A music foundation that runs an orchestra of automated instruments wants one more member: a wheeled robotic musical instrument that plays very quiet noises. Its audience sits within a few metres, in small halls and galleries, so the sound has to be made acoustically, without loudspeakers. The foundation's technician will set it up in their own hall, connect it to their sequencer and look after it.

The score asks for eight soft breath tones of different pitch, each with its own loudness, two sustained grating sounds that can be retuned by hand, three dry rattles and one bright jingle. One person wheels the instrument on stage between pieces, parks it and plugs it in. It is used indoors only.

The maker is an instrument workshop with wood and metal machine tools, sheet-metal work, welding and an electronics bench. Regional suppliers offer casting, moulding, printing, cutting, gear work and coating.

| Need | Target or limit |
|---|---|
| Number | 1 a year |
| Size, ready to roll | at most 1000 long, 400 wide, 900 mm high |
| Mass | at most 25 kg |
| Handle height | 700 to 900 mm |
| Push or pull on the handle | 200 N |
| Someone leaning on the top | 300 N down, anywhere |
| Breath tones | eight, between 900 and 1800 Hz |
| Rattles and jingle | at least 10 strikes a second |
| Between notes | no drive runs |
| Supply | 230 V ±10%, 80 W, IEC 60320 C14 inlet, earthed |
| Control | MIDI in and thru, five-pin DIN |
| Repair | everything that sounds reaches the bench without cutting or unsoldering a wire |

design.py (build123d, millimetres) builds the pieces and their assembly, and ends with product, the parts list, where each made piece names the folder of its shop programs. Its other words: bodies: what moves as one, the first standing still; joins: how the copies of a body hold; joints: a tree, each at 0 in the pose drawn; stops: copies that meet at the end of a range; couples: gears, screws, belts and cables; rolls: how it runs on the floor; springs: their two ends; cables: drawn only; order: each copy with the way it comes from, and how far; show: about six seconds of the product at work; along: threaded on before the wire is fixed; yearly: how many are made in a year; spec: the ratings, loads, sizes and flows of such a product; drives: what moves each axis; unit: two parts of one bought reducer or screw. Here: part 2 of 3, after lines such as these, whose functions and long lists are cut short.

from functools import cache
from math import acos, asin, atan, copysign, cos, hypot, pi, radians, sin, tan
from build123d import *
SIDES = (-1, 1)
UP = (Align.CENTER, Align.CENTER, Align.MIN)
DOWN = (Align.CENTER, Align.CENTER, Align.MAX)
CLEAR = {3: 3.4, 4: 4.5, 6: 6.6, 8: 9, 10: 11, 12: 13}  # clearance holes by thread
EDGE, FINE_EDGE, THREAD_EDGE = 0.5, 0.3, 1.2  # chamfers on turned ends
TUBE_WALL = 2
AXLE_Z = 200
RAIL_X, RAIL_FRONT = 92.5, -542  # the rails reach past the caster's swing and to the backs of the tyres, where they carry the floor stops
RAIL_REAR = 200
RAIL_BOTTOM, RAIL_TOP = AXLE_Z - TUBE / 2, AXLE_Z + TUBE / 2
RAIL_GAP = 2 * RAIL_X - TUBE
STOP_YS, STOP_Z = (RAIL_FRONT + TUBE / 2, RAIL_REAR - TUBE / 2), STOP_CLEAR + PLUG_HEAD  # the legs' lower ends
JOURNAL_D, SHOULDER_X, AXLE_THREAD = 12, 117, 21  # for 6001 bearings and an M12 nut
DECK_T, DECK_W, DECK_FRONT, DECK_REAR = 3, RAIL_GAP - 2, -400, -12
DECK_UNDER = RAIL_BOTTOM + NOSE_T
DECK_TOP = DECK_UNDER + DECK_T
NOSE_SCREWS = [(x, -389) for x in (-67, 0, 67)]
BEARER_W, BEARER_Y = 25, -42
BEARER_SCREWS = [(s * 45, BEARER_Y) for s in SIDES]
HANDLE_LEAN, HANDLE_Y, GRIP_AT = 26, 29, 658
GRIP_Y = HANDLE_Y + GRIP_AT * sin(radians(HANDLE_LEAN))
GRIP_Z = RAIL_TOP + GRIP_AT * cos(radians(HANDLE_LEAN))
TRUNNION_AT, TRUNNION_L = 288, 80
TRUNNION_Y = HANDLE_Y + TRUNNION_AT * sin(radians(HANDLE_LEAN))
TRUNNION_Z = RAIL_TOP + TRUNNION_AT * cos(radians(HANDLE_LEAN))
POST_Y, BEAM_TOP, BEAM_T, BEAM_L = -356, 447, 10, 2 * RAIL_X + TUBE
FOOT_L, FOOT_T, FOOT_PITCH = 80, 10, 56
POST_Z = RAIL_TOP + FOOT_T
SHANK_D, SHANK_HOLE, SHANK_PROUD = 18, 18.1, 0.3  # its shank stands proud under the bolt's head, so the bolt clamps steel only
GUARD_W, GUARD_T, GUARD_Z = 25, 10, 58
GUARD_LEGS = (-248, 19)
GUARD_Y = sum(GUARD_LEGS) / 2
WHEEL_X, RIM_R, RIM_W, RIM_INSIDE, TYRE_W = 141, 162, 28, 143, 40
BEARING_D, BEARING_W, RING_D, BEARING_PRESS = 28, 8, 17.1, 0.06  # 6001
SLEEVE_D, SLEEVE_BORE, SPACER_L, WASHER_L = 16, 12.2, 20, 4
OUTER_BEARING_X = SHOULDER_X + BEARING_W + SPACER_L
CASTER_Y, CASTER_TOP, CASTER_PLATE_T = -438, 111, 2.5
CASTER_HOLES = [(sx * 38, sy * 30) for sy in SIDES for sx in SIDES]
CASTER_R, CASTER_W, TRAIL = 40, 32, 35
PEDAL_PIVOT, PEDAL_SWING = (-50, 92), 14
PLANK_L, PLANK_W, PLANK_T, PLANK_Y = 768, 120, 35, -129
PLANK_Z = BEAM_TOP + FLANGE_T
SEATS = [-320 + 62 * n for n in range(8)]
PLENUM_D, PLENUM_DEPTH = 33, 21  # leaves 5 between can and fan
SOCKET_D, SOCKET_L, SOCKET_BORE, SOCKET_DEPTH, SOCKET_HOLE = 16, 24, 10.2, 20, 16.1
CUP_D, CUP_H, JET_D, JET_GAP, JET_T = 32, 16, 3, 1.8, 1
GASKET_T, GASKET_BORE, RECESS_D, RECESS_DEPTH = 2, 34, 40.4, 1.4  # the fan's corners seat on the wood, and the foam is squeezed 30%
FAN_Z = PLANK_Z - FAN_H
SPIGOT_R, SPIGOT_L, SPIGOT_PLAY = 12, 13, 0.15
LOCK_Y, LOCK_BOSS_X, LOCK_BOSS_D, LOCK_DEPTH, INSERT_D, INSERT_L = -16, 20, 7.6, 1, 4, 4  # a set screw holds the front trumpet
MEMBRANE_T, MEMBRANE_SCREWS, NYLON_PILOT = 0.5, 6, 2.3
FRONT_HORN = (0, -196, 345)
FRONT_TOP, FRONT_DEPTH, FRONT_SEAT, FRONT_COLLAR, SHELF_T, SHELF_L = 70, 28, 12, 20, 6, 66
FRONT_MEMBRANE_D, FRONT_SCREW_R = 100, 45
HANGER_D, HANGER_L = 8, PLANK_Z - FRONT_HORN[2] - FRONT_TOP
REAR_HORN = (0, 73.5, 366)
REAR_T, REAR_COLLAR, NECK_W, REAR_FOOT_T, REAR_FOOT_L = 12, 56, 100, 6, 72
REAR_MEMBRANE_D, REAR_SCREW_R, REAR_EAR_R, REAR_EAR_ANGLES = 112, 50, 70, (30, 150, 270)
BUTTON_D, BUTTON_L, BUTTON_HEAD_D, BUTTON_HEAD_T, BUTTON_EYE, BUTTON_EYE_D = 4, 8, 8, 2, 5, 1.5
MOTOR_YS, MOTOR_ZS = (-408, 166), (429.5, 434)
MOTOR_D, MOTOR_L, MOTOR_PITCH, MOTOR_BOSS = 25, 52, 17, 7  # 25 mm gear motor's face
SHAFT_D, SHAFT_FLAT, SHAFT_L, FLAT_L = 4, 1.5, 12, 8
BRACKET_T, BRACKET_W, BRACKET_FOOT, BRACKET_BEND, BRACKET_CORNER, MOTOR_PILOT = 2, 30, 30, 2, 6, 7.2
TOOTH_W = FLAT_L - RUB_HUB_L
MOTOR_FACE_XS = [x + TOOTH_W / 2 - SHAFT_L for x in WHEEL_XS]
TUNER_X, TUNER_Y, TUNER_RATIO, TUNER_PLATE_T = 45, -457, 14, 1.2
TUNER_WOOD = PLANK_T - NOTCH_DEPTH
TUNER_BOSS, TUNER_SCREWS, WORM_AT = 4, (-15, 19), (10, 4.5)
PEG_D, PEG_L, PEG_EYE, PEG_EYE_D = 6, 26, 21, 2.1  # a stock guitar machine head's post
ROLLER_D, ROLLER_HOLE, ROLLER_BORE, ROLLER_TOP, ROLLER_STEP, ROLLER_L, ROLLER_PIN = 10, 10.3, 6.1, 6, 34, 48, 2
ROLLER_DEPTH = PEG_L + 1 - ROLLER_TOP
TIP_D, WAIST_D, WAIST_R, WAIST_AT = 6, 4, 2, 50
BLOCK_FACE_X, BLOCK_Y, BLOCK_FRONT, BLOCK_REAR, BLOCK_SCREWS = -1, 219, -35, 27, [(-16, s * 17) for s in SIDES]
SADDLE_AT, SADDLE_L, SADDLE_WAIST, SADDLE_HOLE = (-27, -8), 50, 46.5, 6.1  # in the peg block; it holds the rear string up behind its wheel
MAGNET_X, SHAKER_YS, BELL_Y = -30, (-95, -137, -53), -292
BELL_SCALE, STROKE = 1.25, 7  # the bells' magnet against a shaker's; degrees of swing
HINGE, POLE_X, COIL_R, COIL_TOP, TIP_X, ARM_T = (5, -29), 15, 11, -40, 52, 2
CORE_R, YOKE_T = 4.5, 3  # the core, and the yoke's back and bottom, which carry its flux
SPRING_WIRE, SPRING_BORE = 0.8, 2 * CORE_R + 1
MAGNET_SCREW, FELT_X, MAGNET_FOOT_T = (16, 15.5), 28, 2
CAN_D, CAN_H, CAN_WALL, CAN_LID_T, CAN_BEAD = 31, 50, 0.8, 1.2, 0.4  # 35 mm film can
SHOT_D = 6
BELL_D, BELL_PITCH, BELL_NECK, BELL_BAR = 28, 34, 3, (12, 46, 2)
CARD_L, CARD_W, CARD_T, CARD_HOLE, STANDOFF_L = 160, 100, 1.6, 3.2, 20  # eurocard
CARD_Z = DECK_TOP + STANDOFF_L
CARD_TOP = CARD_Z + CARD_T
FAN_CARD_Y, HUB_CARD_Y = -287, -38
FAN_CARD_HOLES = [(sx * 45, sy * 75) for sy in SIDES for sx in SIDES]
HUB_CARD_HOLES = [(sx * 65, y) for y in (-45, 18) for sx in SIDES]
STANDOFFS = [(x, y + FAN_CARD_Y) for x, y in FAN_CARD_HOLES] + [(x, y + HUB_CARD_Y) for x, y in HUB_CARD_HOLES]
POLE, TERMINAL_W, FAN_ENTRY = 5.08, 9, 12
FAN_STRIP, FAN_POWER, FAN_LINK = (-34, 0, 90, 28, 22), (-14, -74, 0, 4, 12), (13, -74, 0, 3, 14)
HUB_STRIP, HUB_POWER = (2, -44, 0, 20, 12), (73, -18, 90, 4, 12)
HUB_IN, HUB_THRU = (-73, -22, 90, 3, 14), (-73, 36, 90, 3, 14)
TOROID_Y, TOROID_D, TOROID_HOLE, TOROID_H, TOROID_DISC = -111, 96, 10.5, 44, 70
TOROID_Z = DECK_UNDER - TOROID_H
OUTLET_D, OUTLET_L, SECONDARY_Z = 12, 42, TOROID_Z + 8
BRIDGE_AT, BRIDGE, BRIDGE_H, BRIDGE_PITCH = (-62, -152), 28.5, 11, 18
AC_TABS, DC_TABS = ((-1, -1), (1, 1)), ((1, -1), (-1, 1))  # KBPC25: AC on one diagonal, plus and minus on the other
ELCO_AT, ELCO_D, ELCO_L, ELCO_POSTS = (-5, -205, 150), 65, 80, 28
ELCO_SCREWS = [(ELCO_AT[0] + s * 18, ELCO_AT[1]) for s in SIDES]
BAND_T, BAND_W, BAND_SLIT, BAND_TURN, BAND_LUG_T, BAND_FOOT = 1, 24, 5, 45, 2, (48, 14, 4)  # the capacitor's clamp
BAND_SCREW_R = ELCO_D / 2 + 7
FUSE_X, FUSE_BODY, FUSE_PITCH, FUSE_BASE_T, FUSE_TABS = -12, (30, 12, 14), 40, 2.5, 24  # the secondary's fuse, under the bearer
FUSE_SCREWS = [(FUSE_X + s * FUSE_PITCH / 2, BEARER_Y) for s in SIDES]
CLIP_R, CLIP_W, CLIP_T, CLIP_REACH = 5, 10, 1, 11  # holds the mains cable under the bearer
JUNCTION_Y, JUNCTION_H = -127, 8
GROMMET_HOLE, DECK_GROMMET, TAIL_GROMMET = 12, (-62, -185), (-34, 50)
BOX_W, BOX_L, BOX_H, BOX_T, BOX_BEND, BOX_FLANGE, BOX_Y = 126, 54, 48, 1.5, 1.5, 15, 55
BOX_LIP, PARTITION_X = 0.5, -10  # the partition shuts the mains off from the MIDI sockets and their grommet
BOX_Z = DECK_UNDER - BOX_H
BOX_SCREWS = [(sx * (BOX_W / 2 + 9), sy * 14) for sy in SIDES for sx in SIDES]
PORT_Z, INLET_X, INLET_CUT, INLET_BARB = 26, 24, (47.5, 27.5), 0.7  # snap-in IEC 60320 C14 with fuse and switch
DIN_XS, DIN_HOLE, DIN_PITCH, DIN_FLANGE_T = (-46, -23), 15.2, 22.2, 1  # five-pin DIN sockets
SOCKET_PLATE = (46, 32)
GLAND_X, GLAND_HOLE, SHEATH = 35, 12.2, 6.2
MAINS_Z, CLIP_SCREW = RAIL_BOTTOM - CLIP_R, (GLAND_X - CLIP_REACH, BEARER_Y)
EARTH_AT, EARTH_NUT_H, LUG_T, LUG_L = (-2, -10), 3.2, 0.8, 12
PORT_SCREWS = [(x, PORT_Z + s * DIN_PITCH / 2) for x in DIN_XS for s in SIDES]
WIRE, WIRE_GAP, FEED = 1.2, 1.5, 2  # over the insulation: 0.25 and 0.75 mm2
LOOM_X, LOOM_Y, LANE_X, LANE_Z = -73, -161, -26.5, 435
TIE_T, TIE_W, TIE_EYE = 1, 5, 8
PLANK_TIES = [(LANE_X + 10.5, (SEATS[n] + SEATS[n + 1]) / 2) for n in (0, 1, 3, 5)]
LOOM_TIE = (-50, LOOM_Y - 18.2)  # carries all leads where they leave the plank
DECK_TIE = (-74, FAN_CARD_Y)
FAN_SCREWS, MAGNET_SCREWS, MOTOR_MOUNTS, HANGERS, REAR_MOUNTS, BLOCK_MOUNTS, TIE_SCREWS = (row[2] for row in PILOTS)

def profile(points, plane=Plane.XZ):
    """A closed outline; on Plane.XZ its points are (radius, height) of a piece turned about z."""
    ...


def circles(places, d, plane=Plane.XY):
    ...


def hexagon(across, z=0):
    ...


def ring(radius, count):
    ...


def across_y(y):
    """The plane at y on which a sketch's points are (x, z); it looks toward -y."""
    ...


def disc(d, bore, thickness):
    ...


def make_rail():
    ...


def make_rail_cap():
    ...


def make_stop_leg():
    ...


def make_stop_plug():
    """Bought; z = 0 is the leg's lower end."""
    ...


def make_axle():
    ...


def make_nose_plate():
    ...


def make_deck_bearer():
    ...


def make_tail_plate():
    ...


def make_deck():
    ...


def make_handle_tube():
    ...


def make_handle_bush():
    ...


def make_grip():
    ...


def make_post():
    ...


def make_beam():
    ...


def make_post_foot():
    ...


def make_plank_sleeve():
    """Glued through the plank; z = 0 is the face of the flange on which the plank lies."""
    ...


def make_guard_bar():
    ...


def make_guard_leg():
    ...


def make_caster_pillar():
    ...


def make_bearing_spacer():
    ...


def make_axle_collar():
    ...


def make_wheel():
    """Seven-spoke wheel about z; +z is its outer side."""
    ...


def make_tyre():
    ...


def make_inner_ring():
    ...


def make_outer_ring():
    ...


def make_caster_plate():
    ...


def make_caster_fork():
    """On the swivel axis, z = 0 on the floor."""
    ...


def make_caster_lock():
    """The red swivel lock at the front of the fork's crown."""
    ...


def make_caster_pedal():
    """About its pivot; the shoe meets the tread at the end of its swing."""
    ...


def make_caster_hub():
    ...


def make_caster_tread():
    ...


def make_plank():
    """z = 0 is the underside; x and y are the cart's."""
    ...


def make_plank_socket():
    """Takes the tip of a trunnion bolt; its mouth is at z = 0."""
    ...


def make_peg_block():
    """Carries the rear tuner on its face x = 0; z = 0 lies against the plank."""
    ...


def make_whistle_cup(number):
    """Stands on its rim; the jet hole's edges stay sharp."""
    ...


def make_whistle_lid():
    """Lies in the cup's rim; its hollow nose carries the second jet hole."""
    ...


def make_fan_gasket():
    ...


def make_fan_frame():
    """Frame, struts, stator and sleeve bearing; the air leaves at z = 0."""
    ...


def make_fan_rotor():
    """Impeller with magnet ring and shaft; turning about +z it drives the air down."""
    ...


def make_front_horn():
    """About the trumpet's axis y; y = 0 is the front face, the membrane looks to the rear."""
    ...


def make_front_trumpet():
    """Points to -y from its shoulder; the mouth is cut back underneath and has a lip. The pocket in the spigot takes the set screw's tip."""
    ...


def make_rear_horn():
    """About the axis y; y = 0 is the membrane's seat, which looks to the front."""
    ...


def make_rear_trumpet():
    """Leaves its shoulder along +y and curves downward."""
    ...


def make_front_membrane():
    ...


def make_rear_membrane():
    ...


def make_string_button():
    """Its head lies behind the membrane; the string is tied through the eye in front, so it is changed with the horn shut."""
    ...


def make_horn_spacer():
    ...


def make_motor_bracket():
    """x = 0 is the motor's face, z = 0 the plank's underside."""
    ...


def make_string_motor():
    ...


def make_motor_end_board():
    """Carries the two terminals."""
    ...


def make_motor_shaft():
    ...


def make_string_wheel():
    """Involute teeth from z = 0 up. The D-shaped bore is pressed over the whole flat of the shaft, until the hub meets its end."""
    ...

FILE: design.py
def make_tuner_frame():
    """Guitar machine head; z = 0 lies on the wood, and the peg points down."""
    with BuildPart() as frame:
        with BuildSketch():
            with Locations((0, sum(TUNER_SCREWS) / 2)):
                RectangleRounded(18, 43, 5)
            with Locations(*[(0, y) for y in TUNER_SCREWS]):
                Circle(1.2, mode=Mode.SUBTRACT)
        extrude(amount=TUNER_PLATE_T)
        Cylinder(ROLLER_D / 2, TUNER_BOSS, align=DOWN)
        Hole(PEG_D / 2 + 0.03)
        with Locations(*[(s * 7.5, WORM_AT[0]) for s in SIDES]):
            Box(2, 7, WORM_AT[1] + 3.5, align=UP)
        extrude(circles([WORM_AT], 4.06, Plane.YZ), 10, both=True, mode=Mode.SUBTRACT)
    return frame.part


def make_tuner_peg():
    r, collar = PEG_D / 2, -TUNER_BOSS - 0.05
    with BuildPart() as peg:
        revolve(profile([(0, -PEG_L), (r - EDGE, -PEG_L), (r, EDGE - PEG_L), (r, collar - 1), (r + 0.9, collar - 1), (r + 0.9, collar), (r, collar),
                         (r, 1.25), (6.8, 1.25), (6.8, 6), (3, 6), (2.5, 7.5), (0, 7.5)]), Axis.Z)
        extrude(circles([(0, -PEG_EYE)], PEG_EYE_D, Plane.YZ), r, both=True, mode=Mode.SUBTRACT)
    return peg.part


def waist(z):
    """Section of the round groove that keeps a string in its place."""
    return circles([(WAIST_D / 2 + WAIST_R, z)], 2 * WAIST_R, Plane.XZ)


def make_peg_roller():
    """In the tuner's coordinates."""
    r, t, tip = ROLLER_D / 2, TIP_D / 2, -ROLLER_TOP - ROLLER_L
    with BuildPart() as roller:
        revolve(profile([(0, tip), (t - FINE_EDGE, tip), (t, tip + FINE_EDGE), (t, t - r - ROLLER_STEP), (r, -ROLLER_STEP), (r, -ROLLER_TOP - FINE_EDGE),
                         (r - FINE_EDGE, -ROLLER_TOP), (0, -ROLLER_TOP)]), Axis.Z)
        revolve(waist(-WAIST_AT), Axis.Z, mode=Mode.SUBTRACT)
        with Locations((0, 0, -ROLLER_TOP)):
            CounterSinkHole(ROLLER_BORE / 2, ROLLER_BORE / 2 + FINE_EDGE, ROLLER_DEPTH, counter_sink_angle=90)
        for z, d in ((-PEG_EYE, PEG_EYE_D), (-WAIST_AT, BUTTON_EYE_D)):
            extrude(circles([(0, z)], d, Plane.YZ), r, both=True, mode=Mode.SUBTRACT)
    return roller.part


def make_string_saddle():
    with BuildPart() as saddle:
        Cylinder(TIP_D / 2, SADDLE_L, align=UP)
        chamfer(saddle.edges().filter_by(GeomType.CIRCLE), FINE_EDGE)
        revolve(waist(SADDLE_WAIST), Axis.Z, mode=Mode.SUBTRACT)
    return saddle.part


def make_tuner_key():
    """Worm, shaft and button along x."""
    with BuildPart() as key:
        revolve(profile([(-9, 0), (-9, 2), (-6.45, 2), (-6.45, 3), (6.45, 3), (6.45, 2), (22, 2), (22, 0)], Plane.XY), Axis.X)
        with BuildSketch():
            with Locations((29, 0)):
                Ellipse(9, 12)
        button = extrude(amount=2.5, both=True)
        chamfer(button.edges().filter_by(lambda e: abs(e.center().Z) > 2.4), 0.4)
    return key.part


# ================================================================ shakers and bells (bought; k scales the bells' larger magnet)
def make_magnet_yoke(k=1):
    """Pallet magnet; z = 0 lies against the plank, and the armature reaches out along +x. It shuts flat on the core's bevelled face."""
    shut = Plane((k * HINGE[0], 0, k * HINGE[1]), z_dir=(sin(radians(STROKE)), 0, cos(radians(STROKE)))).offset(-k * ARM_T / 2)
    back, bottom = 2 - YOKE_T, -58 - YOKE_T
    side = [(back, 0), (back, bottom), (28, bottom), (28, -58), (2, -58), (2, -2), (30, -2), (30, -23), (24, -23), (24, -25), (32, -25), (32, 0)]
    with BuildPart() as yoke:
        with Locations((k * POLE_X, 0, -k * 58)):
            Cylinder(k * CORE_R, k * (58 + HINGE[1]), align=UP)
        split(bisect_by=shut, keep=Keep.BOTTOM)
        extrude(profile([(k * x, k * z) for x, z in side]), k * COIL_R, both=True)
        with BuildSketch():
            with Locations((MAGNET_SCREW[0], 0)):
                SlotCenterToCenter(2 * k * MAGNET_SCREW[1], 9, rotation=90)
                with GridLocations(0, 2 * k * MAGNET_SCREW[1], 1, 2):
                    Circle(CLEAR[3] / 2, mode=Mode.SUBTRACT)
        extrude(amount=-MAGNET_FOOT_T)
        with Locations(*[(k * HINGE[0], s * k * 8.2, k * HINGE[1]) for s in SIDES]):
            Box(k * 7, k * 2, k * 7)
        extrude(circles([(k * HINGE[0], k * HINGE[1])], k * 2, Plane.XZ), k * 8, both=True)
    return yoke.part


def make_magnet_coil(k=1):
    with BuildPart() as coil:
        high = 58 + COIL_TOP
        bobbin = [(CORE_R, 0), (COIL_R, 0), (COIL_R, 1), (COIL_R - 0.5, 1), (COIL_R - 0.5, high - 1), (COIL_R, high - 1), (COIL_R, high), (CORE_R, high)]
        revolve(profile([(k * r, k * (z - high)) for r, z in bobbin]), Axis.Z)
    return coil.part


def make_magnet_armature(k=1):
    """About its hinge pin."""
    tip = k * (TIP_X - HINGE[0])
    with BuildPart() as armature:
        with BuildSketch():
            Rectangle(tip, k * 14, align=(Align.MIN, Align.CENTER))
            with Locations((tip, 0)):
                Circle(k * 7)
                Circle(CLEAR[3] / 2, mode=Mode.SUBTRACT)
        extrude(amount=k * ARM_T / 2, both=True)
        extrude(circles([(0, 0)], k * 5, Plane.XZ), k * 7, both=True)
        extrude(circles([(0, 0)], k * 2 + 0.08, Plane.XZ), k * 7, both=True, mode=Mode.SUBTRACT)
    return armature.part


def make_magnet_spring(k=1):
    """Return spring round the core, four active coils, free length 15.5, at its fitted length of 10; all sizes times k."""
    return disc(k * (SPRING_BORE + 2 * SPRING_WIRE), k * SPRING_BORE, k * (HINGE[1] - ARM_T / 2 - COIL_TOP))


def make_magnet_felt(k=1):
    with BuildPart() as felt:
        Box(k * 8, k * 14, k * 3, align=UP)
    return felt.part


def make_film_can():
    with BuildPart() as can:
        Cylinder(CAN_D / 2, CAN_H, align=DOWN)
        fillet(can.edges().sort_by(Axis.Z)[0], 1.5)
        Cylinder(CAN_D / 2 - CAN_WALL, CAN_H - 1, align=DOWN, mode=Mode.SUBTRACT)
        inside = CAN_D / 2 - CAN_WALL
        revolve(profile([(inside, 0), (inside - CAN_BEAD, -0.8), (inside - CAN_BEAD, -1.5), (inside, -1.5)]), Axis.Z)
    return can.part


def make_can_lid():
    """Pierced for its screw; the barb on its plug snaps behind the bead in the can's mouth."""
    r, barb = CAN_D / 2 + 1, CAN_D / 2 - CAN_WALL
    plug, catch = barb - CAN_BEAD, -CAN_LID_T - 1.55
    with BuildPart() as lid:
        revolve(profile([(1.6, 0), (r, 0), (r, -CAN_LID_T), (plug, -CAN_LID_T), (plug, catch), (barb, catch), (barb, catch - 0.5), (plug, -6), (plug - 0.8, -6),
                         (plug - 0.8, -CAN_LID_T), (1.6, -CAN_LID_T)]), Axis.Z)
    return lid.part


def make_shot(d=SHOT_D):
    with BuildPart() as ball:
        Sphere(d / 2)
    return ball.part


def make_bell_bar():
    with BuildPart() as bar:
        with BuildSketch():
            SlotOverall(BELL_BAR[1], BELL_BAR[0], rotation=90)
            with GridLocations(0, BELL_PITCH / 2, 1, 3):
                Circle(CLEAR[3] / 2, mode=Mode.SUBTRACT)
        extrude(amount=BELL_BAR[2])
    return bar.part


def make_sleigh_bell():
    """Hangs from z = 0 by its M3 stud."""
    centre = -BELL_NECK - BELL_D / 2
    with BuildPart() as bell:
        with Locations((0, 0, centre)):
            Sphere(BELL_D / 2)
            Cylinder(BELL_D / 2 + 0.8, 1.6)
        Cylinder(4, BELL_NECK + 1.2, align=DOWN)
        Cylinder(3 / 2, 7, align=UP)
        with Locations((0, 0, centre)):
            Sphere(BELL_D / 2 - 1.5, mode=Mode.SUBTRACT)
        with Locations((0, 0, centre - 4)):
            Box(BELL_D, 2, BELL_D, align=DOWN, mode=Mode.SUBTRACT)
    return bell.part


# ================================================================ boards and supply
def card(width, length, holes):
    with BuildPart() as board:
        with BuildSketch():
            Rectangle(width, length)
            with Locations(*holes):
                Circle(CARD_HOLE / 2, mode=Mode.SUBTRACT)
        extrude(amount=CARD_T)
    return board.part


def make_fan_board():
    return card(CARD_W, CARD_L, FAN_CARD_HOLES)


def make_hub_board():
    return card(CARD_L, CARD_W, HUB_CARD_HOLES)


def make_terminal(poles, height, side_entry=None):
    """Poles along x; the keyed header and its screw plug are one solid"""
    w = TERMINAL_W / 2
    with BuildPart() as terminal:
        extrude(profile([(-w, 0), (w, 0), (w, height - 2), (w - 1.5, height), (1.5 - w, height), (-w, height - 2)], Plane.YZ), poles * POLE / 2, both=True)
        with Locations((0, 0, height)):
            with GridLocations(POLE, 0, poles, 1):
                Box(3.2, 3.2, 3, align=DOWN, mode=Mode.SUBTRACT)
        if side_entry:
            with Locations((0, w, side_entry)):
                with GridLocations(POLE, 0, poles, 1):
                    Box(3.2, 6, 3.2, mode=Mode.SUBTRACT)
    return terminal.part


def make_standoff():
    return disc(6, 3, STANDOFF_L)


def make_transformer():
    """The case, with the outlet of the mains cable toward the rear."""
    outlet = [(GLAND_X, MAINS_Z - TOROID_Z)]
    with BuildPart() as toroid:
        Cylinder(TOROID_D / 2, TOROID_H, align=UP)
        fillet(toroid.edges().sort_by(Axis.Z)[0], 4)
        extrude(circles(outlet, OUTLET_D, across_y(OUTLET_L)), OUTLET_L)
        Hole(TOROID_HOLE / 2)
    return toroid.part


def make_transformer_disc():
    return disc(TOROID_DISC, CLEAR[10], DECK_T)


def make_fuse_holder():
    """Closed, for a 5 x 20 fuse; it hangs from z = 0."""
    with BuildPart() as holder:
        with BuildSketch():
            SlotCenterToCenter(FUSE_PITCH, 8)
            with GridLocations(FUSE_PITCH, 0, 2, 1):
                Circle(CLEAR[3] / 2, mode=Mode.SUBTRACT)
        extrude(amount=-FUSE_BASE_T)
        Box(*FUSE_BODY, align=DOWN)
        with Locations((0, FUSE_BODY[1] / 2, -FUSE_BODY[2] / 2)):
            with GridLocations(FUSE_TABS, 0, 2, 1):
                Box(4.8, 12, 0.8)
    return holder.part


def make_mains_clip():
    """A rubber-lined P-clip about its screw; it hangs from z = 0, and the cable runs along y."""
    with BuildPart() as clip:
        with BuildSketch(Plane.XZ):
            with Locations((CLIP_REACH, 0)):
                Rectangle(CLIP_REACH + CLIP_W / 2, 2 * CLIP_T, align=(Align.MAX, Align.MAX))
            with Locations((CLIP_REACH, -CLIP_R)):
                Circle(CLIP_R)
                Circle(SHEATH / 2, mode=Mode.SUBTRACT)
        extrude(amount=CLIP_W / 2, both=True)
        Hole(CLEAR[3] / 2)
    return clip.part


def make_rectifier():
    """The plus tab stands across the others."""
    with BuildPart() as bridge:
        with BuildSketch():
            RectangleRounded(BRIDGE, BRIDGE, 2)
            Circle(2.6, mode=Mode.SUBTRACT)
        extrude(amount=-BRIDGE_H)
        for tab in AC_TABS + DC_TABS:
            with Locations(Vector(tab) * BRIDGE_PITCH / 2):
                Box(6.3, 0.8, BRIDGE_H + 10, rotation=(0, 0, 90 * (tab == DC_TABS[0])), align=DOWN)
    return bridge.part


def make_capacitor():
    """Along x, with its two screw terminals at the -x end."""
    r, h = ELCO_D / 2, ELCO_L / 2
    with BuildPart() as can:
        revolve(profile([(-h + 1.5, 0), (-h + 1.5, r - 8), (-h, r - 8), (-h, r - 2), (-h + 2, r), (h - 2, r), (h, r - 2), (h, r - 8),
                         (h - 0.5, r - 8), (h - 0.5, r - 5), (h - 1.3, r - 5), (h - 1.3, 0)], Plane.XY), Axis.X)
        extrude(circles([(s * ELCO_POSTS / 2, 0) for s in SIDES], 10, Plane.YZ.offset(2 - h)), -8)
    return can.part


def make_capacitor_end():
    """The insulating disc under the rolled edge of the sleeve."""
    return disc(ELCO_D - 10, 2, 0.8)


def make_capacitor_clamp():
    """A steel band on a tapped foot, as the screw across its slit has drawn it shut round the can."""
    top, r = DECK_UNDER - ELCO_AT[2], ELCO_D / 2
    lugs = Rot(BAND_TURN, 0, 0)
    with BuildPart() as clamp:
        extrude(circles([(0, 0)], ELCO_D + 2 * BAND_T, Plane.YZ), BAND_W / 2, both=True)
        with Locations((0, 0, top)):
            Box(*BAND_FOOT, align=DOWN)
            Box(BAND_W, BAND_FOOT[1], top - r + 1, align=DOWN)
            with Locations(*[(x - ELCO_AT[0], 0) for x, _ in ELCO_SCREWS]):
                Hole(4 / 2, BAND_FOOT[2])  # M4
        with Locations(lugs):
            Box(BAND_W, BAND_SLIT + 2 * BAND_LUG_T, BAND_SCREW_R + 6, align=DOWN)
            Box(BAND_W, BAND_SLIT, ELCO_D, align=DOWN, mode=Mode.SUBTRACT)
        extrude(circles([(0, 0)], ELCO_D, Plane.YZ), BAND_W / 2, both=True, mode=Mode.SUBTRACT)
        with Locations(lugs * Pos(0, 0, -BAND_SCREW_R) * Rot(90, 0, 0)):
            Cylinder(CLEAR[4] / 2, BAND_SLIT + 2 * BAND_LUG_T, mode=Mode.SUBTRACT)
    return clamp.part


def make_junction():
    """Two-pole screw terminal block."""
    with BuildPart() as block:
        Box(16, 18, JUNCTION_H, align=UP)
        with GridLocations(11, 12, 2, 2):
            Cylinder(2.4, JUNCTION_H + 5, align=UP)
        Hole(CLEAR[3] / 2)
    return block.part


def make_grommet():
    r = GROMMET_HOLE / 2
    with BuildPart() as grommet:
        revolve(profile([(4, -2), (r, -2), (r + 0.8, 0), (r, 0), (r, DECK_T), (r + 2, DECK_T), (r + 1.5, DECK_T + 1.5), (4, DECK_T + 1.5)]), Axis.Z)
    return grommet.part


def make_inlet_box():
    """A channel with two flanges, whose ends the welded walls close; z = 0 is the underside of its floor."""
    outside, w = BOX_BEND + BOX_T, BOX_W / 2
    with BuildPart() as box:
        with BuildSketch(Plane.XZ) as hat:
            half = [(w, 0), (w, BOX_H - BOX_T), (w + BOX_FLANGE, BOX_H - BOX_T), (w + BOX_FLANGE, BOX_H), (w - BOX_T, BOX_H), (w - BOX_T, BOX_T)]
            Polygon(*[(-x, z) for x, z in half[:1]], *half, *[(-x, z) for x, z in reversed(half[1:])], align=None)
            for s in SIDES:
                for n, r in ((0, outside), (1, BOX_BEND), (4, outside), (5, BOX_BEND)):
                    fillet(hat.vertices().sort_by_distance((s * half[n][0], half[n][1], 0))[0], r)
        extrude(amount=BOX_L / 2 - BOX_T, both=True)
        extrude(circles([EARTH_AT], CLEAR[4]), BOX_T, mode=Mode.SUBTRACT)
        extrude(circles(BOX_SCREWS, CLEAR[3], Plane.XY.offset(BOX_H)), -BOX_T, mode=Mode.SUBTRACT)
    return box.part


def box_wall():
    """Covers the channel's whole end; its x and y are the box's x and z."""
    with BuildSketch() as wall:
        Rectangle(BOX_W, BOX_H - BOX_LIP, align=(Align.CENTER, Align.MIN))
        fillet(wall.vertices().group_by(Axis.Y)[0], BOX_BEND + BOX_T)
    return wall.sketch


def make_box_front_wall():
    with BuildPart() as wall:
        extrude(box_wall(), BOX_T)
        with Locations((GLAND_X, PORT_Z)):
            Hole(GLAND_HOLE / 2)
    return wall.part


def make_box_rear_wall():
    with BuildPart() as wall:
        extrude(box_wall(), BOX_T)
        with BuildSketch():
            with Locations((INLET_X, PORT_Z)):
                RectangleRounded(*INLET_CUT, 1)
            with Locations(*[(x, PORT_Z) for x in DIN_XS]):
                Circle(DIN_HOLE / 2)
            with Locations(*PORT_SCREWS):
                Circle(CLEAR[3] / 2)
        extrude(amount=BOX_T, mode=Mode.SUBTRACT)
    return wall.part


def make_box_partition():
    with BuildPart() as partition:
        Box(BOX_L - 2 * BOX_T, BOX_H - BOX_LIP - BOX_T, BOX_T, align=(Align.CENTER, Align.MIN, Align.MIN))
    return partition.part


def make_mains_inlet():
    """z = 0 lies on the panel, the tabs point to -z."""
    with BuildPart() as inlet:
        with BuildSketch():
            RectangleRounded(INLET_CUT[0] + 3, INLET_CUT[1] + 3, 2)
        extrude(amount=2)
        with BuildSketch():
            RectangleRounded(INLET_CUT[0] - 0.5, INLET_CUT[1] - 0.5, 1.5)
        extrude(amount=-19)
        side, catch = INLET_CUT[1] / 2 - 0.25, -BOX_T - 0.1
        for s in SIDES:  # spring arms, whose barbs catch behind the panel
            with Locations((10, s * side, 0)):
                Box(12, 4.6, 15, align=DOWN, mode=Mode.SUBTRACT)
            arm = [(side - 1, -16), (side, -16), (side, -7), (side + 0.25 + INLET_BARB, catch), (side, catch), (side, -0.6), (side - 1, -0.6)]
            extrude(profile([(s * y, z) for y, z in arm], Plane.YZ.offset(10)), 5, both=True)
        with Locations((-12, 0, 2)):
            Box(16.5, 24.5, 17, align=DOWN, mode=Mode.SUBTRACT)
        with Locations((-10, -7, -15), (-10, 7, -15), (-14, 0, -15)):
            Box(4, 2, 15, align=UP)  # pins
        with Locations((2, 0, 2), (15, 0, 2)):
            Box(8, 20, 2.5, align=UP)  # fuse drawer and rocker
        with Locations((-12, 0, -19), (15, -6, -19), (15, 6, -19)):
            Box(4.8, 0.8, 6, align=DOWN)
    return inlet.part


def make_midi_socket():
    with BuildPart() as socket:
        with BuildSketch():
            SlotOverall(DIN_PITCH + 7, 19, rotation=90)
            with GridLocations(0, DIN_PITCH, 1, 2):
                Circle(1.6, mode=Mode.SUBTRACT)
        extrude(amount=DIN_FLANGE_T)
        Cylinder(DIN_HOLE / 2 - 0.1, 15, align=DOWN)
        revolve(profile([(5.9, 1), (6.9, 1), (6.9, -9), (5.9, -9)]), Axis.Z, mode=Mode.SUBTRACT)
        extrude(circles(ring(3.5, 8)[:5], 1.5, Plane.XY.offset(1)), -9, mode=Mode.SUBTRACT)
    return socket.part


def make_socket_plate():
    """Takes the screws of both MIDI sockets, whose bodies leave no room for a spanner; its x and y are the box's x and z."""
    with BuildPart() as plate:
        with BuildSketch():
            with Locations((sum(DIN_XS) / 2, PORT_Z)):
                RectangleRounded(*SOCKET_PLATE, 3)
            with Locations(*[(x, PORT_Z) for x in DIN_XS]):
                Circle(DIN_HOLE / 2, mode=Mode.SUBTRACT)
            with Locations(*PORT_SCREWS):
                Circle(3 / 2, mode=Mode.SUBTRACT)  # M3
        extrude(amount=DECK_T)
    return plate.part


def make_gland():
    with BuildPart() as gland:
        revolve(profile([(0, -8), (6, -8), (6, 5.5), (8.3, 5.5), (8.3, 16), (6, 22), (0, 22)]), Axis.Z)
        extrude(hexagon(15), 3.5)
        Hole(SHEATH / 2)
    return gland.part


def make_earth_lug():
    """Crimped ring terminal; the wire leaves along +x."""
    with BuildPart() as lug:
        with BuildSketch():
            Circle(4)
            Rectangle(LUG_L, 3, align=(Align.MIN, Align.CENTER))
            Circle(4.3 / 2, mode=Mode.SUBTRACT)
        extrude(amount=LUG_T)
        extrude(circles([(0, LUG_T / 2)], 3.4, Plane.YZ.offset(LUG_L)), -5)
    return lug.part


def cable_tie(near, far, high):
    """A tie with a screw eye at the origin, drawn shut round its bundle, which lies from near to far along +x."""
    with BuildPart() as tie:
        with BuildSketch(Plane.XZ):
            with Locations(((near + far) / 2, high / 2 + TIE_T)):
                RectangleRounded(far - near + 2 * TIE_T, high + 2 * TIE_T, 1.5)
                RectangleRounded(far - near, high, 0.5, mode=Mode.SUBTRACT)
        extrude(amount=TIE_W / 2, both=True)
        with BuildSketch():
            Circle(TIE_EYE / 2)
            Rectangle(near + 0.5, TIE_W, align=(Align.MIN, Align.CENTER))
            Circle(CLEAR[3] / 2, mode=Mode.SUBTRACT)
        extrude(amount=TIE_T)
    return tie.part


def make_plank_tie():
    return cable_tie(8.2, 11.3, 19.4)


def make_loom_tie():
    return cable_tie(6.7, 19.2, 19.4)


def make_deck_tie():
    return cable_tie(5.6, 12, 12.6)


# ================================================================ screws, nuts and washers
@cache
def make_cap_screw(d, length):
    head, key = {3: (5.5, 2.5), 4: (7, 3), 6: (10, 5), 8: (13, 6), 10: (16, 8), 12: (18, 10)}[d]
    tip = min(0.12 * d, 0.6)
    with BuildPart() as screw:
        revolve(profile([(0, -length), (d / 2 - tip, -length), (d / 2, tip - length), (d / 2, 0), (head / 2, 0), (head / 2, 0.9 * d), (head / 2 - 0.08 * d, d), (0, d)]), Axis.Z)
        extrude(hexagon(key, d), -0.55 * d, mode=Mode.SUBTRACT)
    return screw.part


@cache
def make_pan_screw(d, length, pointed=False):
    head, high = (1.9 * d, 0.83 * d) if pointed else {3: (5.6, 2.4), 4: (8, 3.1)}[d]
    tip_r, tip = (0.1 * d, 0.8 * d) if pointed else (0.38 * d, 0.12 * d)
    with BuildPart() as screw:
        revolve(profile([(0, -length), (tip_r, -length), (d / 2, tip - length), (d / 2, 0), (head / 2, 0), (head / 2, 0.5 * high), (0.3 * head, high), (0, high)]), Axis.Z)
        with Locations((0, 0, high)):
            Box(0.5 * head, 0.12 * head, 0.55 * high, align=DOWN, mode=Mode.SUBTRACT)
            Box(0.12 * head, 0.5 * head, 0.55 * high, align=DOWN, mode=Mode.SUBTRACT)
    return screw.part


def make_tapping_screw(d, length):
    return make_pan_screw(d, length, True)


def make_button_screw():
    """M3 x 6."""
    with BuildPart() as screw:
        revolve(profile([(0, -6), (1.15, -6), (1.5, -5.64), (1.5, 0), (2.85, 0), (2.85, 0.25), (2.6, 0.66), (1.3, 1.65), (0, 1.65)]), Axis.Z)
        extrude(hexagon(2, 1.65), -1.2, mode=Mode.SUBTRACT)
    return screw.part


def make_dowel(d, length):
    with BuildPart() as pin:
        Cylinder(d / 2, length, align=UP)
        chamfer(pin.edges().filter_by(GeomType.CIRCLE), 0.1 * d)
    return pin.part


def make_insert():
    with BuildPart() as insert:
        Cylinder(INSERT_D / 2, INSERT_L, align=DOWN)
        Hole(3 / 2)  # M3
    return insert.part


def make_hex_bolt(d, length, across, high):
    with BuildPart() as bolt:
        extrude(hexagon(across), high)
        Cylinder(d / 2, length, align=DOWN)
    return bolt.part


def make_set_screw(d, length):
    with BuildPart() as screw:
        Cylinder(d / 2, length, align=DOWN)
        chamfer(screw.edges().sort_by(Axis.Z)[0], 0.12 * d)
        extrude(hexagon(d / 2), -d / 2, mode=Mode.SUBTRACT)
    return screw.part


@cache
def make_nut(d, insert=0, high=None):
    across, usual = {3: (5.5, 2.4), 4: (7, 3.2), 8: (13, 6.8), 10: (16, 8.4), 12: (18, 10.8)}[d]
    with BuildPart() as nut:
        extrude(hexagon(across), high or usual)
        if insert:
            Cylinder(0.46 * across, usual + insert, align=UP)
        Hole(d / 2)
    return nut.part


WASHERS = {3: (7, 3.2, 0.5), 8: (16, 8.4, 1.6), 10: (20, 10.5, 2)}


def make_washer(d):
    return disc(*WASHERS[d])


# ================================================================ places
FLIP = Rot(180, 0, 0)
TO_FRONT, TO_REAR = Rot(90, 0, 0), Rot(-90, 0, 0)  # z of the piece along -y and +y


def outward(s, x, y, z):
    """At x on side s of the cart, with z of the piece pointing outward."""
    return Pos(s * x, y, z) * Rot(0, s * 90, 0)


def point(place, x=0, y=0, z=0):
    return [round(v, 3) for v in (place * Pos(x, y, z)).position]


CASTER = Pos(0, CASTER_Y, 0)
CASTER_WHEEL = CASTER * Pos(0, -TRAIL, CASTER_R) * Rot(0, 90, 0)
PEDAL = CASTER * Pos(0, *PEDAL_PIVOT)
FRONT_SEATING = Pos(FRONT_HORN) * Pos(0, FRONT_SEAT, 0) * TO_REAR
REAR_SEATING = Pos(REAR_HORN) * TO_FRONT
BRACKETS = [Pos(0, y, PLANK_Z) * Rot(0, 0, turn) * Pos(x, 0, 0) for x, y, turn in zip(MOTOR_FACE_XS, MOTOR_YS, (0, 180))]
MOTORS = [place * Pos(0, 0, z - PLANK_Z) * Rot(0, 90, 0) for place, z in zip(BRACKETS, MOTOR_ZS)]
RUBBERS = [place * Pos(0, 0, SHAFT_L - TOOTH_W) for place in MOTORS]
SADDLE = Pos(BLOCK_FACE_X, BLOCK_Y + SADDLE_AT[0], PLANK_Z + SADDLE_AT[1]) * Rot(0, -90, 0)
TUNERS = [Pos(TUNER_X, TUNER_Y, PLANK_Z + TUNER_WOOD), Pos(BLOCK_FACE_X, BLOCK_Y, PLANK_Z - TUNER_WOOD / 2) * Rot(0, 90, 0)]
SHAKERS = [Pos(MAGNET_X, y, PLANK_Z) * Rot(0, 0, 180) for y in SHAKER_YS]
BELL_MAGNET = Pos(MAGNET_X, BELL_Y, PLANK_Z) * Rot(0, 0, 180)
CAN_TOPS = [place * Pos(TIP_X, 0, HINGE[1] - ARM_T / 2) for place in SHAKERS]
BELL_BAR_AT = BELL_MAGNET * Pos(BELL_SCALE * TIP_X, 0, BELL_SCALE * (HINGE[1] - ARM_T / 2) - BELL_BAR[2])
BELLS = [BELL_BAR_AT * Pos(0, s * BELL_PITCH / 2, 0) for s in SIDES]
SHOT = [(0, 0)] + ring(9, 6)
TRUMPET_LOCK = Pos(FRONT_HORN) * outward(-1, 0, LOCK_Y, 0)
BAND_LUGS = Pos(ELCO_AT) * Rot(BAND_TURN, 0, 0) * Pos(0, 0, -BAND_SCREW_R) * TO_FRONT
FUSE = Pos(FUSE_X, BEARER_Y, RAIL_BOTTOM) * Rot(0, 0, 180)
BOX = Pos(0, BOX_Y, BOX_Z)
REAR_WALL, FRONT_WALL = BOX_Y + BOX_L / 2, BOX_Y - BOX_L / 2
INLET = Pos(INLET_X, REAR_WALL, BOX_Z + PORT_Z) * TO_REAR
# an earth stud in the box's floor and one in the frame; z = 0 is the inner face, and the stud points along +z
EARTH_STUDS = [BOX * Pos(*EARTH_AT, BOX_T), BOX * Pos(*EARTH_AT, BOX_H) * Rot(0, 180, 0)]
EARTH_LUGS = [EARTH_STUDS[stud] * Pos(0, 0, EARTH_NUT_H + layer * LUG_T) * Rot(0, 0, turn) for stud, layer, turn in ((0, 0, 0), (0, 1, 90), (1, 0, 90))]


def in_magnet(place, x, z, k=1):
    return place * Pos(k * x, 0, k * z)


def on_card(card_y, terminal):
    return Pos(terminal[0], card_y + terminal[1], CARD_TOP) * Rot(0, 0, terminal[2])


if __name__ == "__main__":
    rail, rail_cap, handle_tube, handle_bush, post, post_foot = make_rail(), make_rail_cap(), make_handle_tube(), make_handle_bush(), make_post(), make_post_foot()
    guard_leg, pillar, spacer, collar = make_guard_leg(), make_caster_pillar(), make_bearing_spacer(), make_axle_collar()
    stop_leg, stop_plug = make_stop_leg(), make_stop_plug()
    wheel, tyre, inner_ring, outer_ring = make_wheel(), make_tyre(), make_inner_ring(), make_outer_ring()
    socket, lid, gasket, fan_frame, fan_rotor = make_plank_socket(), make_whistle_lid(), make_fan_gasket(), make_fan_frame(), make_fan_rotor()
    button, horn_spacer, bracket, string_wheel = make_string_button(), make_horn_spacer(), make_motor_bracket(), make_string_wheel()
    motor, end_board, shaft = make_string_motor(), make_motor_end_board(), make_motor_shaft()
    tuner_frame, tuner_peg, tuner_key = make_tuner_frame(), make_tuner_peg(), make_tuner_key()
    yoke, coil, armature, spring, felt = make_magnet_yoke(), make_magnet_coil(), make_magnet_armature(), make_magnet_spring(), make_magnet_felt()
    can, can_lid, shot, bell, pellet = make_film_can(), make_can_lid(), make_shot(), make_sleigh_bell(), make_shot(8)
    standoff, grommet, midi_socket = make_standoff(), make_grommet(), make_midi_socket()
    roller, roller_pin = make_peg_roller(), make_dowel(ROLLER_PIN, ROLLER_D)
    power_plug, signal_plug = make_terminal(*FAN_POWER[3:]), make_terminal(*FAN_LINK[3:])
    lug, plank_tie = make_earth_lug(), make_plank_tie()
    caster_bolt, caster_washer, motor_screw = make_hex_bolt(8, 110, 13, 5.3), make_washer(8), make_button_screw()
    bearings = [outward(s, x, 0, AXLE_Z) for s in SIDES for x in (SHOULDER_X, OUTER_BEARING_X)]
    wheels = [outward(s, WHEEL_X, 0, AXLE_Z) * Rot(0, 0, 90) for s in SIDES]
    cups = [Pos(0, y, PLANK_Z + PLENUM_DEPTH - CUP_H) for y in SEATS]
    under_caster = CASTER_TOP - CASTER_PLATE_T - WASHERS[8][2]
    felt_z = HINGE[1] + ARM_T / 2

    assembly = Compound(children=[
        *[Pos(s * RAIL_X, 0, AXLE_Z) * rail for s in SIDES],  # Rail
        *[Pos(s * RAIL_X, y, AXLE_Z) * turn * rail_cap for y, turn in ((RAIL_FRONT, TO_FRONT), (RAIL_REAR, TO_REAR)) for s in SIDES],  # Rail cap
        *[Pos(s * RAIL_X, y, STOP_Z) * stop_leg for y in STOP_YS for s in SIDES],  # Stop leg
        *[Pos(s * RAIL_X, y, STOP_Z) * stop_plug for y in STOP_YS for s in SIDES],  # Stop plug
        outward(1, 0, 0, AXLE_Z) * make_axle(),  # Axle-1
        Pos(0, CASTER_Y, RAIL_BOTTOM) * make_nose_plate(),  # Nose plate-1
        Pos(0, BEARER_Y, RAIL_BOTTOM) * make_deck_bearer(),  # Deck bearer-1
        Pos(0, 0, DECK_UNDER) * make_tail_plate(),  # Tail plate-1
        *[Pos(s * RAIL_X, HANDLE_Y, RAIL_TOP) * Rot(-HANDLE_LEAN, 0, 0) * handle_tube for s in SIDES],  # Handle tube
        *[outward(s, RAIL_GAP / 2, TRUNNION_Y, TRUNNION_Z) * handle_bush for s in SIDES],  # Handle bush
        outward(1, 0, GRIP_Y, GRIP_Z) * make_grip(),  # Grip-1
        Pos(0, 0, DECK_UNDER) * make_deck(),  # Deck-1
        *[Pos(x, y, DECK_TOP) * make_cap_screw(8, 12) for x, y in NOSE_SCREWS + BEARER_SCREWS],  # Deck screw
        *[Pos(s * RAIL_X, POST_Y, RAIL_TOP) * post_foot for s in SIDES],  # Post foot
        *[Pos(s * RAIL_X, POST_Y, POST_Z) * post for s in SIDES],  # Post
        Pos(0, POST_Y, BEAM_TOP) * make_beam(),  # Beam-1
        *[Pos(s * RAIL_X, POST_Y + t * FOOT_PITCH / 2, RAIL_TOP - TUBE_WALL) * FLIP * make_cap_screw(6, 12) for s in SIDES for t in SIDES],  # Foot screw
        Pos(0, GUARD_Y, GUARD_Z) * make_guard_bar(),  # Guard bar-1
        *[Pos(0, y, DECK_UNDER) * guard_leg for y in GUARD_LEGS],  # Guard leg
        *[Pos(0, y, DECK_TOP) * make_cap_screw(6, 12) for y in GUARD_LEGS],  # Guard screw

        *[place * wheel for place in wheels],  # Wheel
        *[place * tyre for place in wheels],  # Tyre
        *[place * inner_ring for place in bearings],  # Bearing inner ring
        *[place * outer_ring for place in bearings],  # Bearing outer ring
        *[outward(s, SHOULDER_X + BEARING_W, 0, AXLE_Z) * spacer for s in SIDES],  # Bearing spacer
        *[outward(s, OUTER_BEARING_X + BEARING_W, 0, AXLE_Z) * collar for s in SIDES],  # Axle collar
        *[outward(s, OUTER_BEARING_X + BEARING_W + WASHER_L, 0, AXLE_Z) * make_nut(12, 3.6) for s in SIDES],  # Axle nut
        *[CASTER * Pos(x, y, CASTER_TOP) * pillar for x, y in CASTER_HOLES],  # Caster pillar
        *[CASTER * Pos(x, y, under_caster) * FLIP * caster_bolt for x, y in CASTER_HOLES],  # Caster bolt
        *[CASTER * Pos(x, y, under_caster) * caster_washer for x, y in CASTER_HOLES],  # Caster washer
        *[CASTER * Pos(x, y, DECK_UNDER) * make_nut(8, 2.4) for x, y in CASTER_HOLES],  # Caster nut
        CASTER * Pos(0, 0, CASTER_TOP) * make_caster_plate(),  # Caster plate-1
        CASTER * make_caster_fork(),  # Caster fork-1
        CASTER * make_caster_lock(),  # Caster lock-1

        PEDAL * make_caster_pedal(),  # Caster pedal-1
        CASTER_WHEEL * make_caster_hub(),  # Caster hub-1
        CASTER_WHEEL * make_caster_tread(),  # Caster tread-1

        Pos(0, 0, PLANK_Z) * make_plank(),  # Plank-1
        Pos(0, POST_Y, PLANK_Z) * make_plank_sleeve(),  # Plank sleeve-1
        Pos(0, POST_Y, PLANK_Z + PLANK_T + SHANK_PROUD) * make_cap_screw(12, 70),  # Plank bolt-1
        Pos(0, POST_Y, BEAM_TOP - BEAM_T) * FLIP * make_nut(12, 3.6),  # Plank nut-1
        *[outward(s, PLANK_W / 2, TRUNNION_Y, TRUNNION_Z) * socket for s in SIDES],  # Plank socket
        *[outward(s, PLANK_W / 2 - SOCKET_DEPTH + TRUNNION_L, TRUNNION_Y, TRUNNION_Z) * make_cap_screw(10, TRUNNION_L) for s in SIDES],  # Trunnion bolt
        cups[0] * make_whistle_cup(1),  # Whistle cup A-1
        cups[1] * make_whistle_cup(2),  # Whistle cup B-1
        cups[2] * make_whistle_cup(3),  # Whistle cup C-1
        cups[3] * make_whistle_cup(4),  # Whistle cup D-1
        cups[4] * make_whistle_cup(5),  # Whistle cup E-1
        cups[5] * make_whistle_cup(6),  # Whistle cup F-1
        cups[6] * make_whistle_cup(7),  # Whistle cup G-1
        cups[7] * make_whistle_cup(8),  # Whistle cup H-1
        *[place * lid for place in cups],  # Whistle lid
        *[Pos(0, y, PLANK_Z + RECESS_DEPTH - GASKET_T) * gasket for y in SEATS],  # Fan gasket
        *[Pos(0, y, FAN_Z) * fan_frame for y in SEATS],  # Fan frame
        *[Pos(0, y, FAN_Z) * fan_rotor for y in SEATS],  # Fan rotor
        *[Pos(x, y, FAN_Z) * FLIP * make_tapping_screw(2.9, 32) for x, y in FAN_SCREWS],  # Fan screw

        Pos(FRONT_HORN) * make_front_horn(),  # Front horn-1
        Pos(FRONT_HORN) * Pos(0, -FRONT_COLLAR, 0) * make_front_trumpet(),  # Front trumpet-1
        TRUMPET_LOCK * Pos(0, 0, LOCK_BOSS_X) * make_insert(),  # Trumpet insert-1
        TRUMPET_LOCK * Pos(0, 0, SPIGOT_R - LOCK_DEPTH + 8) * make_set_screw(3, 8),  # Trumpet set screw-1
        FRONT_SEATING * make_front_membrane(),  # Front membrane-1
        *[FRONT_SEATING * Pos(x, y, MEMBRANE_T) * make_tapping_screw(2.9, 9.5) for x, y in ring(FRONT_SCREW_R, MEMBRANE_SCREWS)],  # Front membrane screw
        *[Pos(x, y, PLANK_Z - HANGER_L) * horn_spacer for x, y in HANGERS],  # Horn spacer
        *[Pos(x, y, PLANK_Z - HANGER_L - SHELF_T) * FLIP * make_tapping_screw(4.2, 60) for x, y in HANGERS],  # Front horn screw
        Pos(REAR_HORN) * make_rear_horn(),  # Rear horn-1
        Pos(REAR_HORN) * Pos(0, REAR_COLLAR, 0) * make_rear_trumpet(),  # Rear trumpet-1
        REAR_SEATING * make_rear_membrane(),  # Rear membrane-1
        *[REAR_SEATING * Pos(x, y, -REAR_T) * FLIP * make_cap_screw(3, 20) for x, y in ring(REAR_SCREW_R, MEMBRANE_SCREWS)],  # Rear membrane screw
        *[REAR_SEATING * Pos(x, y, MEMBRANE_T) * make_nut(3, 1.6) for x, y in ring(REAR_SCREW_R, MEMBRANE_SCREWS)],  # Rear membrane nut
        *[Pos(x, y, PLANK_Z - REAR_FOOT_T) * FLIP * make_tapping_screw(4.2, 25) for x, y in REAR_MOUNTS],  # Rear horn screw
        *[place * button for place in (FRONT_SEATING, REAR_SEATING)],  # String button

        *[place * bracket for place in BRACKETS],  # Motor bracket
        *[Pos(x, y, PLANK_Z - BRACKET_T) * FLIP * make_tapping_screw(2.9, 16) for x, y in MOTOR_MOUNTS],  # Bracket screw
        *[place * motor for place in MOTORS],  # String motor
        *[place * Pos(0, 0, -MOTOR_L) * end_board for place in MOTORS],  # Motor end board
        *[place * shaft for place in MOTORS],  # Motor shaft
        *[place * Pos(0, s * MOTOR_PITCH / 2, BRACKET_T) * motor_screw for place in MOTORS for s in SIDES],  # Motor screw
        *[place * string_wheel for place in RUBBERS],  # String wheel
        Pos(BLOCK_FACE_X, BLOCK_Y, PLANK_Z) * make_peg_block(),  # Peg block-1
        SADDLE * make_string_saddle(),  # String saddle-1
        *[Pos(x, y, PLANK_Z - TUNER_WOOD) * FLIP * make_tapping_screw(4.2, 45) for x, y in BLOCK_MOUNTS],  # Block screw
        *[place * tuner_frame for place in TUNERS],  # Tuner frame
        *[place * tuner_peg for place in TUNERS],  # Tuner peg
        *[place * roller for place in TUNERS],  # Peg roller
        *[place * outward(1, -ROLLER_D / 2, 0, -PEG_EYE) * roller_pin for place in TUNERS],  # Roller pin
        *[place * Pos(0, *WORM_AT) * tuner_key for place in TUNERS],  # Tuner key
        *[place * Pos(0, y, TUNER_PLATE_T) * make_tapping_screw(2.2, 9.5) for place in TUNERS for y in TUNER_SCREWS],  # Tuner screw

        *[place * yoke for place in SHAKERS],  # Shaker yoke
        *[in_magnet(place, POLE_X, COIL_TOP) * coil for place in SHAKERS],  # Shaker coil
        *[in_magnet(place, *HINGE) * armature for place in SHAKERS],  # Shaker armature
        *[in_magnet(place, POLE_X, COIL_TOP) * spring for place in SHAKERS],  # Shaker spring
        *[in_magnet(place, FELT_X, felt_z) * felt for place in SHAKERS],  # Shaker felt
        *[place * can_lid for place in CAN_TOPS],  # Can lid
        CAN_TOPS[0] * Pos(0, 0, -CAN_LID_T) * can,  # White can-1
        *[place * Pos(0, 0, -CAN_LID_T) * can for place in CAN_TOPS[1:]],  # Black can
        *[place * Pos(x, y, 1 + SHOT_D / 2 - CAN_LID_T - CAN_H) * shot for place in CAN_TOPS for x, y in SHOT],  # Shot
        BELL_MAGNET * make_magnet_yoke(BELL_SCALE),  # Bell yoke-1
        in_magnet(BELL_MAGNET, POLE_X, COIL_TOP, BELL_SCALE) * make_magnet_coil(BELL_SCALE),  # Bell coil-1
        in_magnet(BELL_MAGNET, *HINGE, BELL_SCALE) * make_magnet_armature(BELL_SCALE),  # Bell armature-1
        in_magnet(BELL_MAGNET, POLE_X, COIL_TOP, BELL_SCALE) * make_magnet_spring(BELL_SCALE),  # Bell spring-1
        in_magnet(BELL_MAGNET, FELT_X, felt_z, BELL_SCALE) * make_magnet_felt(BELL_SCALE),  # Bell felt-1
        BELL_BAR_AT * make_bell_bar(),  # Bell bar-1
        *[place * bell for place in BELLS],  # Sleigh bell
        *[place * Pos(0, 0, 5.62 - BELL_NECK - BELL_D) * pellet for place in BELLS],  # Bell pellet
        *[place * Pos(0, 0, -CAN_LID_T) * FLIP * make_washer(3) for place in CAN_TOPS],  # Tip washer
        *[place * Pos(0, 0, -CAN_LID_T - WASHERS[3][2]) * FLIP * make_pan_screw(3, 10) for place in CAN_TOPS],  # Tip screw
        BELL_BAR_AT * FLIP * make_pan_screw(3, 10),  # Tip screw-4
        *[place * Pos(0, 0, ARM_T) * make_nut(3, 1.6) for place in CAN_TOPS],  # Tip nut
        BELL_BAR_AT * Pos(0, 0, BELL_BAR[2] + BELL_SCALE * ARM_T) * make_nut(3, 1.6),  # Tip nut-4
        *[place * Pos(0, 0, BELL_BAR[2]) * make_nut(3, 1.6) for place in BELLS],  # Bell nut
        *[Pos(x, y, PLANK_Z - MAGNET_FOOT_T) * FLIP * make_tapping_screw(2.9, 16) for x, y in MAGNET_SCREWS],  # Magnet screw

        Pos(0, FAN_CARD_Y, CARD_Z) * make_fan_board(),  # Fan board-1
        Pos(0, HUB_CARD_Y, CARD_Z) * make_hub_board(),  # Hub board-1
        on_card(FAN_CARD_Y, FAN_STRIP) * make_terminal(*FAN_STRIP[3:], FAN_ENTRY),  # Fan terminal strip-1
        on_card(HUB_CARD_Y, HUB_STRIP) * make_terminal(*HUB_STRIP[3:]),  # Hub terminal strip-1
        *[on_card(*at) * power_plug for at in ((FAN_CARD_Y, FAN_POWER), (HUB_CARD_Y, HUB_POWER))],  # Power terminal
        *[on_card(*at) * signal_plug for at in ((FAN_CARD_Y, FAN_LINK), (HUB_CARD_Y, HUB_IN), (HUB_CARD_Y, HUB_THRU))],  # Signal terminal
        *[Pos(x, y, DECK_TOP) * standoff for x, y in STANDOFFS],  # Standoff
        *[Pos(x, y, DECK_UNDER) * FLIP * make_pan_screw(3, 10) for x, y in STANDOFFS],  # Standoff screw
        *[Pos(x, y, CARD_TOP) * make_pan_screw(3, 6) for x, y in STANDOFFS],  # Board screw
        Pos(0, TOROID_Y, TOROID_Z) * make_transformer(),  # Transformer-1
        Pos(0, TOROID_Y, TOROID_Z - DECK_T) * make_transformer_disc(),  # Transformer disc-1
        Pos(0, TOROID_Y, DECK_TOP) * make_washer(10),  # Transformer washer-1
        Pos(0, TOROID_Y, DECK_TOP + WASHERS[10][2]) * make_cap_screw(10, 65),  # Transformer bolt-1
        Pos(0, TOROID_Y, TOROID_Z - DECK_T) * FLIP * make_nut(10, 3),  # Transformer nut-1
        FUSE * make_fuse_holder(),  # Fuse holder-1
        *[Pos(x, y, RAIL_BOTTOM - FUSE_BASE_T) * FLIP * make_pan_screw(3, 8) for x, y in FUSE_SCREWS],  # Fuse holder screw
        Pos(*CLIP_SCREW, RAIL_BOTTOM) * make_mains_clip(),  # Mains clip-1
        Pos(*CLIP_SCREW, RAIL_BOTTOM - 2 * CLIP_T) * FLIP * make_pan_screw(3, 8),  # Mains clip screw-1
        Pos(*BRIDGE_AT, DECK_UNDER) * make_rectifier(),  # Rectifier-1
        Pos(*BRIDGE_AT, DECK_TOP) * make_pan_screw(4, 20),  # Rectifier screw-1
        Pos(*BRIDGE_AT, DECK_UNDER - BRIDGE_H) * FLIP * make_nut(4, 1.8),  # Rectifier nut-1
        Pos(ELCO_AT) * make_capacitor(),  # Capacitor-1
        Pos(ELCO_AT) * outward(1, ELCO_L / 2 - 1.3, 0, 0) * make_capacitor_end(),  # Capacitor end-1
        Pos(ELCO_AT) * make_capacitor_clamp(),  # Capacitor clamp-1
        BAND_LUGS * Pos(0, 0, BAND_SLIT / 2 + BAND_LUG_T) * make_cap_screw(4, 16),  # Clamp screw-1
        BAND_LUGS * FLIP * Pos(0, 0, BAND_SLIT / 2 + BAND_LUG_T) * make_nut(4, 1.8),  # Clamp nut-1
        *[Pos(x, y, DECK_TOP) * make_pan_screw(4, 8) for x, y in ELCO_SCREWS],  # Clamp foot screw
        Pos(0, JUNCTION_Y, GUARD_Z + GUARD_T) * make_junction(),  # Terminal block-1
        Pos(0, JUNCTION_Y, GUARD_Z + GUARD_T + JUNCTION_H) * make_pan_screw(3, 16),  # Terminal block screw-1
        *[Pos(x, y, DECK_UNDER) * grommet for x, y in (DECK_GROMMET, TAIL_GROMMET)],  # Grommet
        BOX * make_inlet_box(),  # Inlet box-1
        Pos(0, FRONT_WALL + BOX_T, BOX_Z) * TO_FRONT * make_box_front_wall(),  # Box front wall-1
        Pos(0, REAR_WALL, BOX_Z) * TO_FRONT * make_box_rear_wall(),  # Box rear wall-1
        BOX * Plane.YZ.offset(PARTITION_X).location * Pos(0, BOX_T) * make_box_partition(),  # Box partition-1
        *[BOX * Pos(x, y, BOX_H - BOX_T) * FLIP * make_pan_screw(3, 5) for x, y in BOX_SCREWS],  # Box screw
        INLET * make_mains_inlet(),  # Mains inlet-1
        *[Pos(x, REAR_WALL, BOX_Z + PORT_Z) * TO_REAR * midi_socket for x in DIN_XS],  # MIDI socket
        *[Pos(x, REAR_WALL + DIN_FLANGE_T, BOX_Z + z) * TO_REAR * make_pan_screw(3, 6) for x, z in PORT_SCREWS],  # Port screw
        Pos(0, REAR_WALL - BOX_T, BOX_Z) * TO_FRONT * make_socket_plate(),  # Socket plate-1
        Pos(GLAND_X, FRONT_WALL, BOX_Z + PORT_Z) * TO_FRONT * make_gland(),  # Cable gland-1
        Pos(GLAND_X, FRONT_WALL + BOX_T, BOX_Z + PORT_Z) * TO_REAR * make_nut(12, 0, 6),  # Gland nut-1
        *[place * Pos(0, 0, -wall) * FLIP * make_pan_screw(4, 14) for place, wall in zip(EARTH_STUDS, (BOX_T, DECK_T))],  # Earth stud
        *[place * make_nut(4) for place in EARTH_STUDS],  # Earth nut
        *[place * lug for place in EARTH_LUGS],  # Earth lug
        *[place * Pos(0, 0, LUG_T) * make_nut(4, 1.8) for place in EARTH_LUGS[1:]],  # Lug nut
        *[Pos(x, y, PLANK_Z) * Rot(0, 180, 0) * plank_tie for x, y in PLANK_TIES],  # Plank tie
        Pos(*LOOM_TIE, PLANK_Z) * Rot(0, 0, 90) * FLIP * make_loom_tie(),  # Loom tie-1
        *[Pos(x, y, PLANK_Z - TIE_T) * FLIP * make_tapping_screw(2.9, 16) for x, y in TIE_SCREWS],  # Plank tie screw
        Pos(*DECK_TIE, DECK_TOP) * make_deck_tie(),  # Deck tie-1
        Pos(*DECK_TIE, DECK_TOP + TIE_T) * make_pan_screw(3, 10),  # Deck tie screw-1
        Pos(*DECK_TIE, DECK_UNDER) * FLIP * make_nut(3, 1.6),  # Deck tie nut-1
    ])


# ================================================================ wiring
def lead(d, colour, *corners, bend=None):
    """A wire from corner to corner on the cart, with a round bend at each; bend is its radius, or one radius a corner."""
    points, through = [Vector(c) for c in corners], []
    ways = [(b - a).normalized() for a, b in zip(points, points[1:])]
    through.append((points[0], ways[0]))
    radii = bend if isinstance(bend, list) else [bend or 4 * d] * len(corners)
    for corner, before, after, radius in zip(points[1:], ways, ways[1:], radii):
        back = radius * tan(radians(before.get_angle(after)) / 2)
        through += [(corner - before * back, before), (corner + after * back, after)]
    through.append((points[-1], ways[-1]))
    return {"d": d, "finish": colour + " plastic", "through": [["cart", [round(v, 2) for v in p], [round(v, 4) for v in way]] for p, way in through]}


def pole(card_y, terminal, n):
    """The wire entry of a terminal's pole n, counted from 0."""
    return point(on_card(card_y, terminal), (n - (terminal[3] - 1) / 2) * POLE, 0, terminal[4] - 3)


def loom(row, column):
    """A lead's place in the loom that drops from the plank to the boards."""
    return LOOM_X - column * WIRE_GAP, LOOM_Y - row * WIRE_GAP
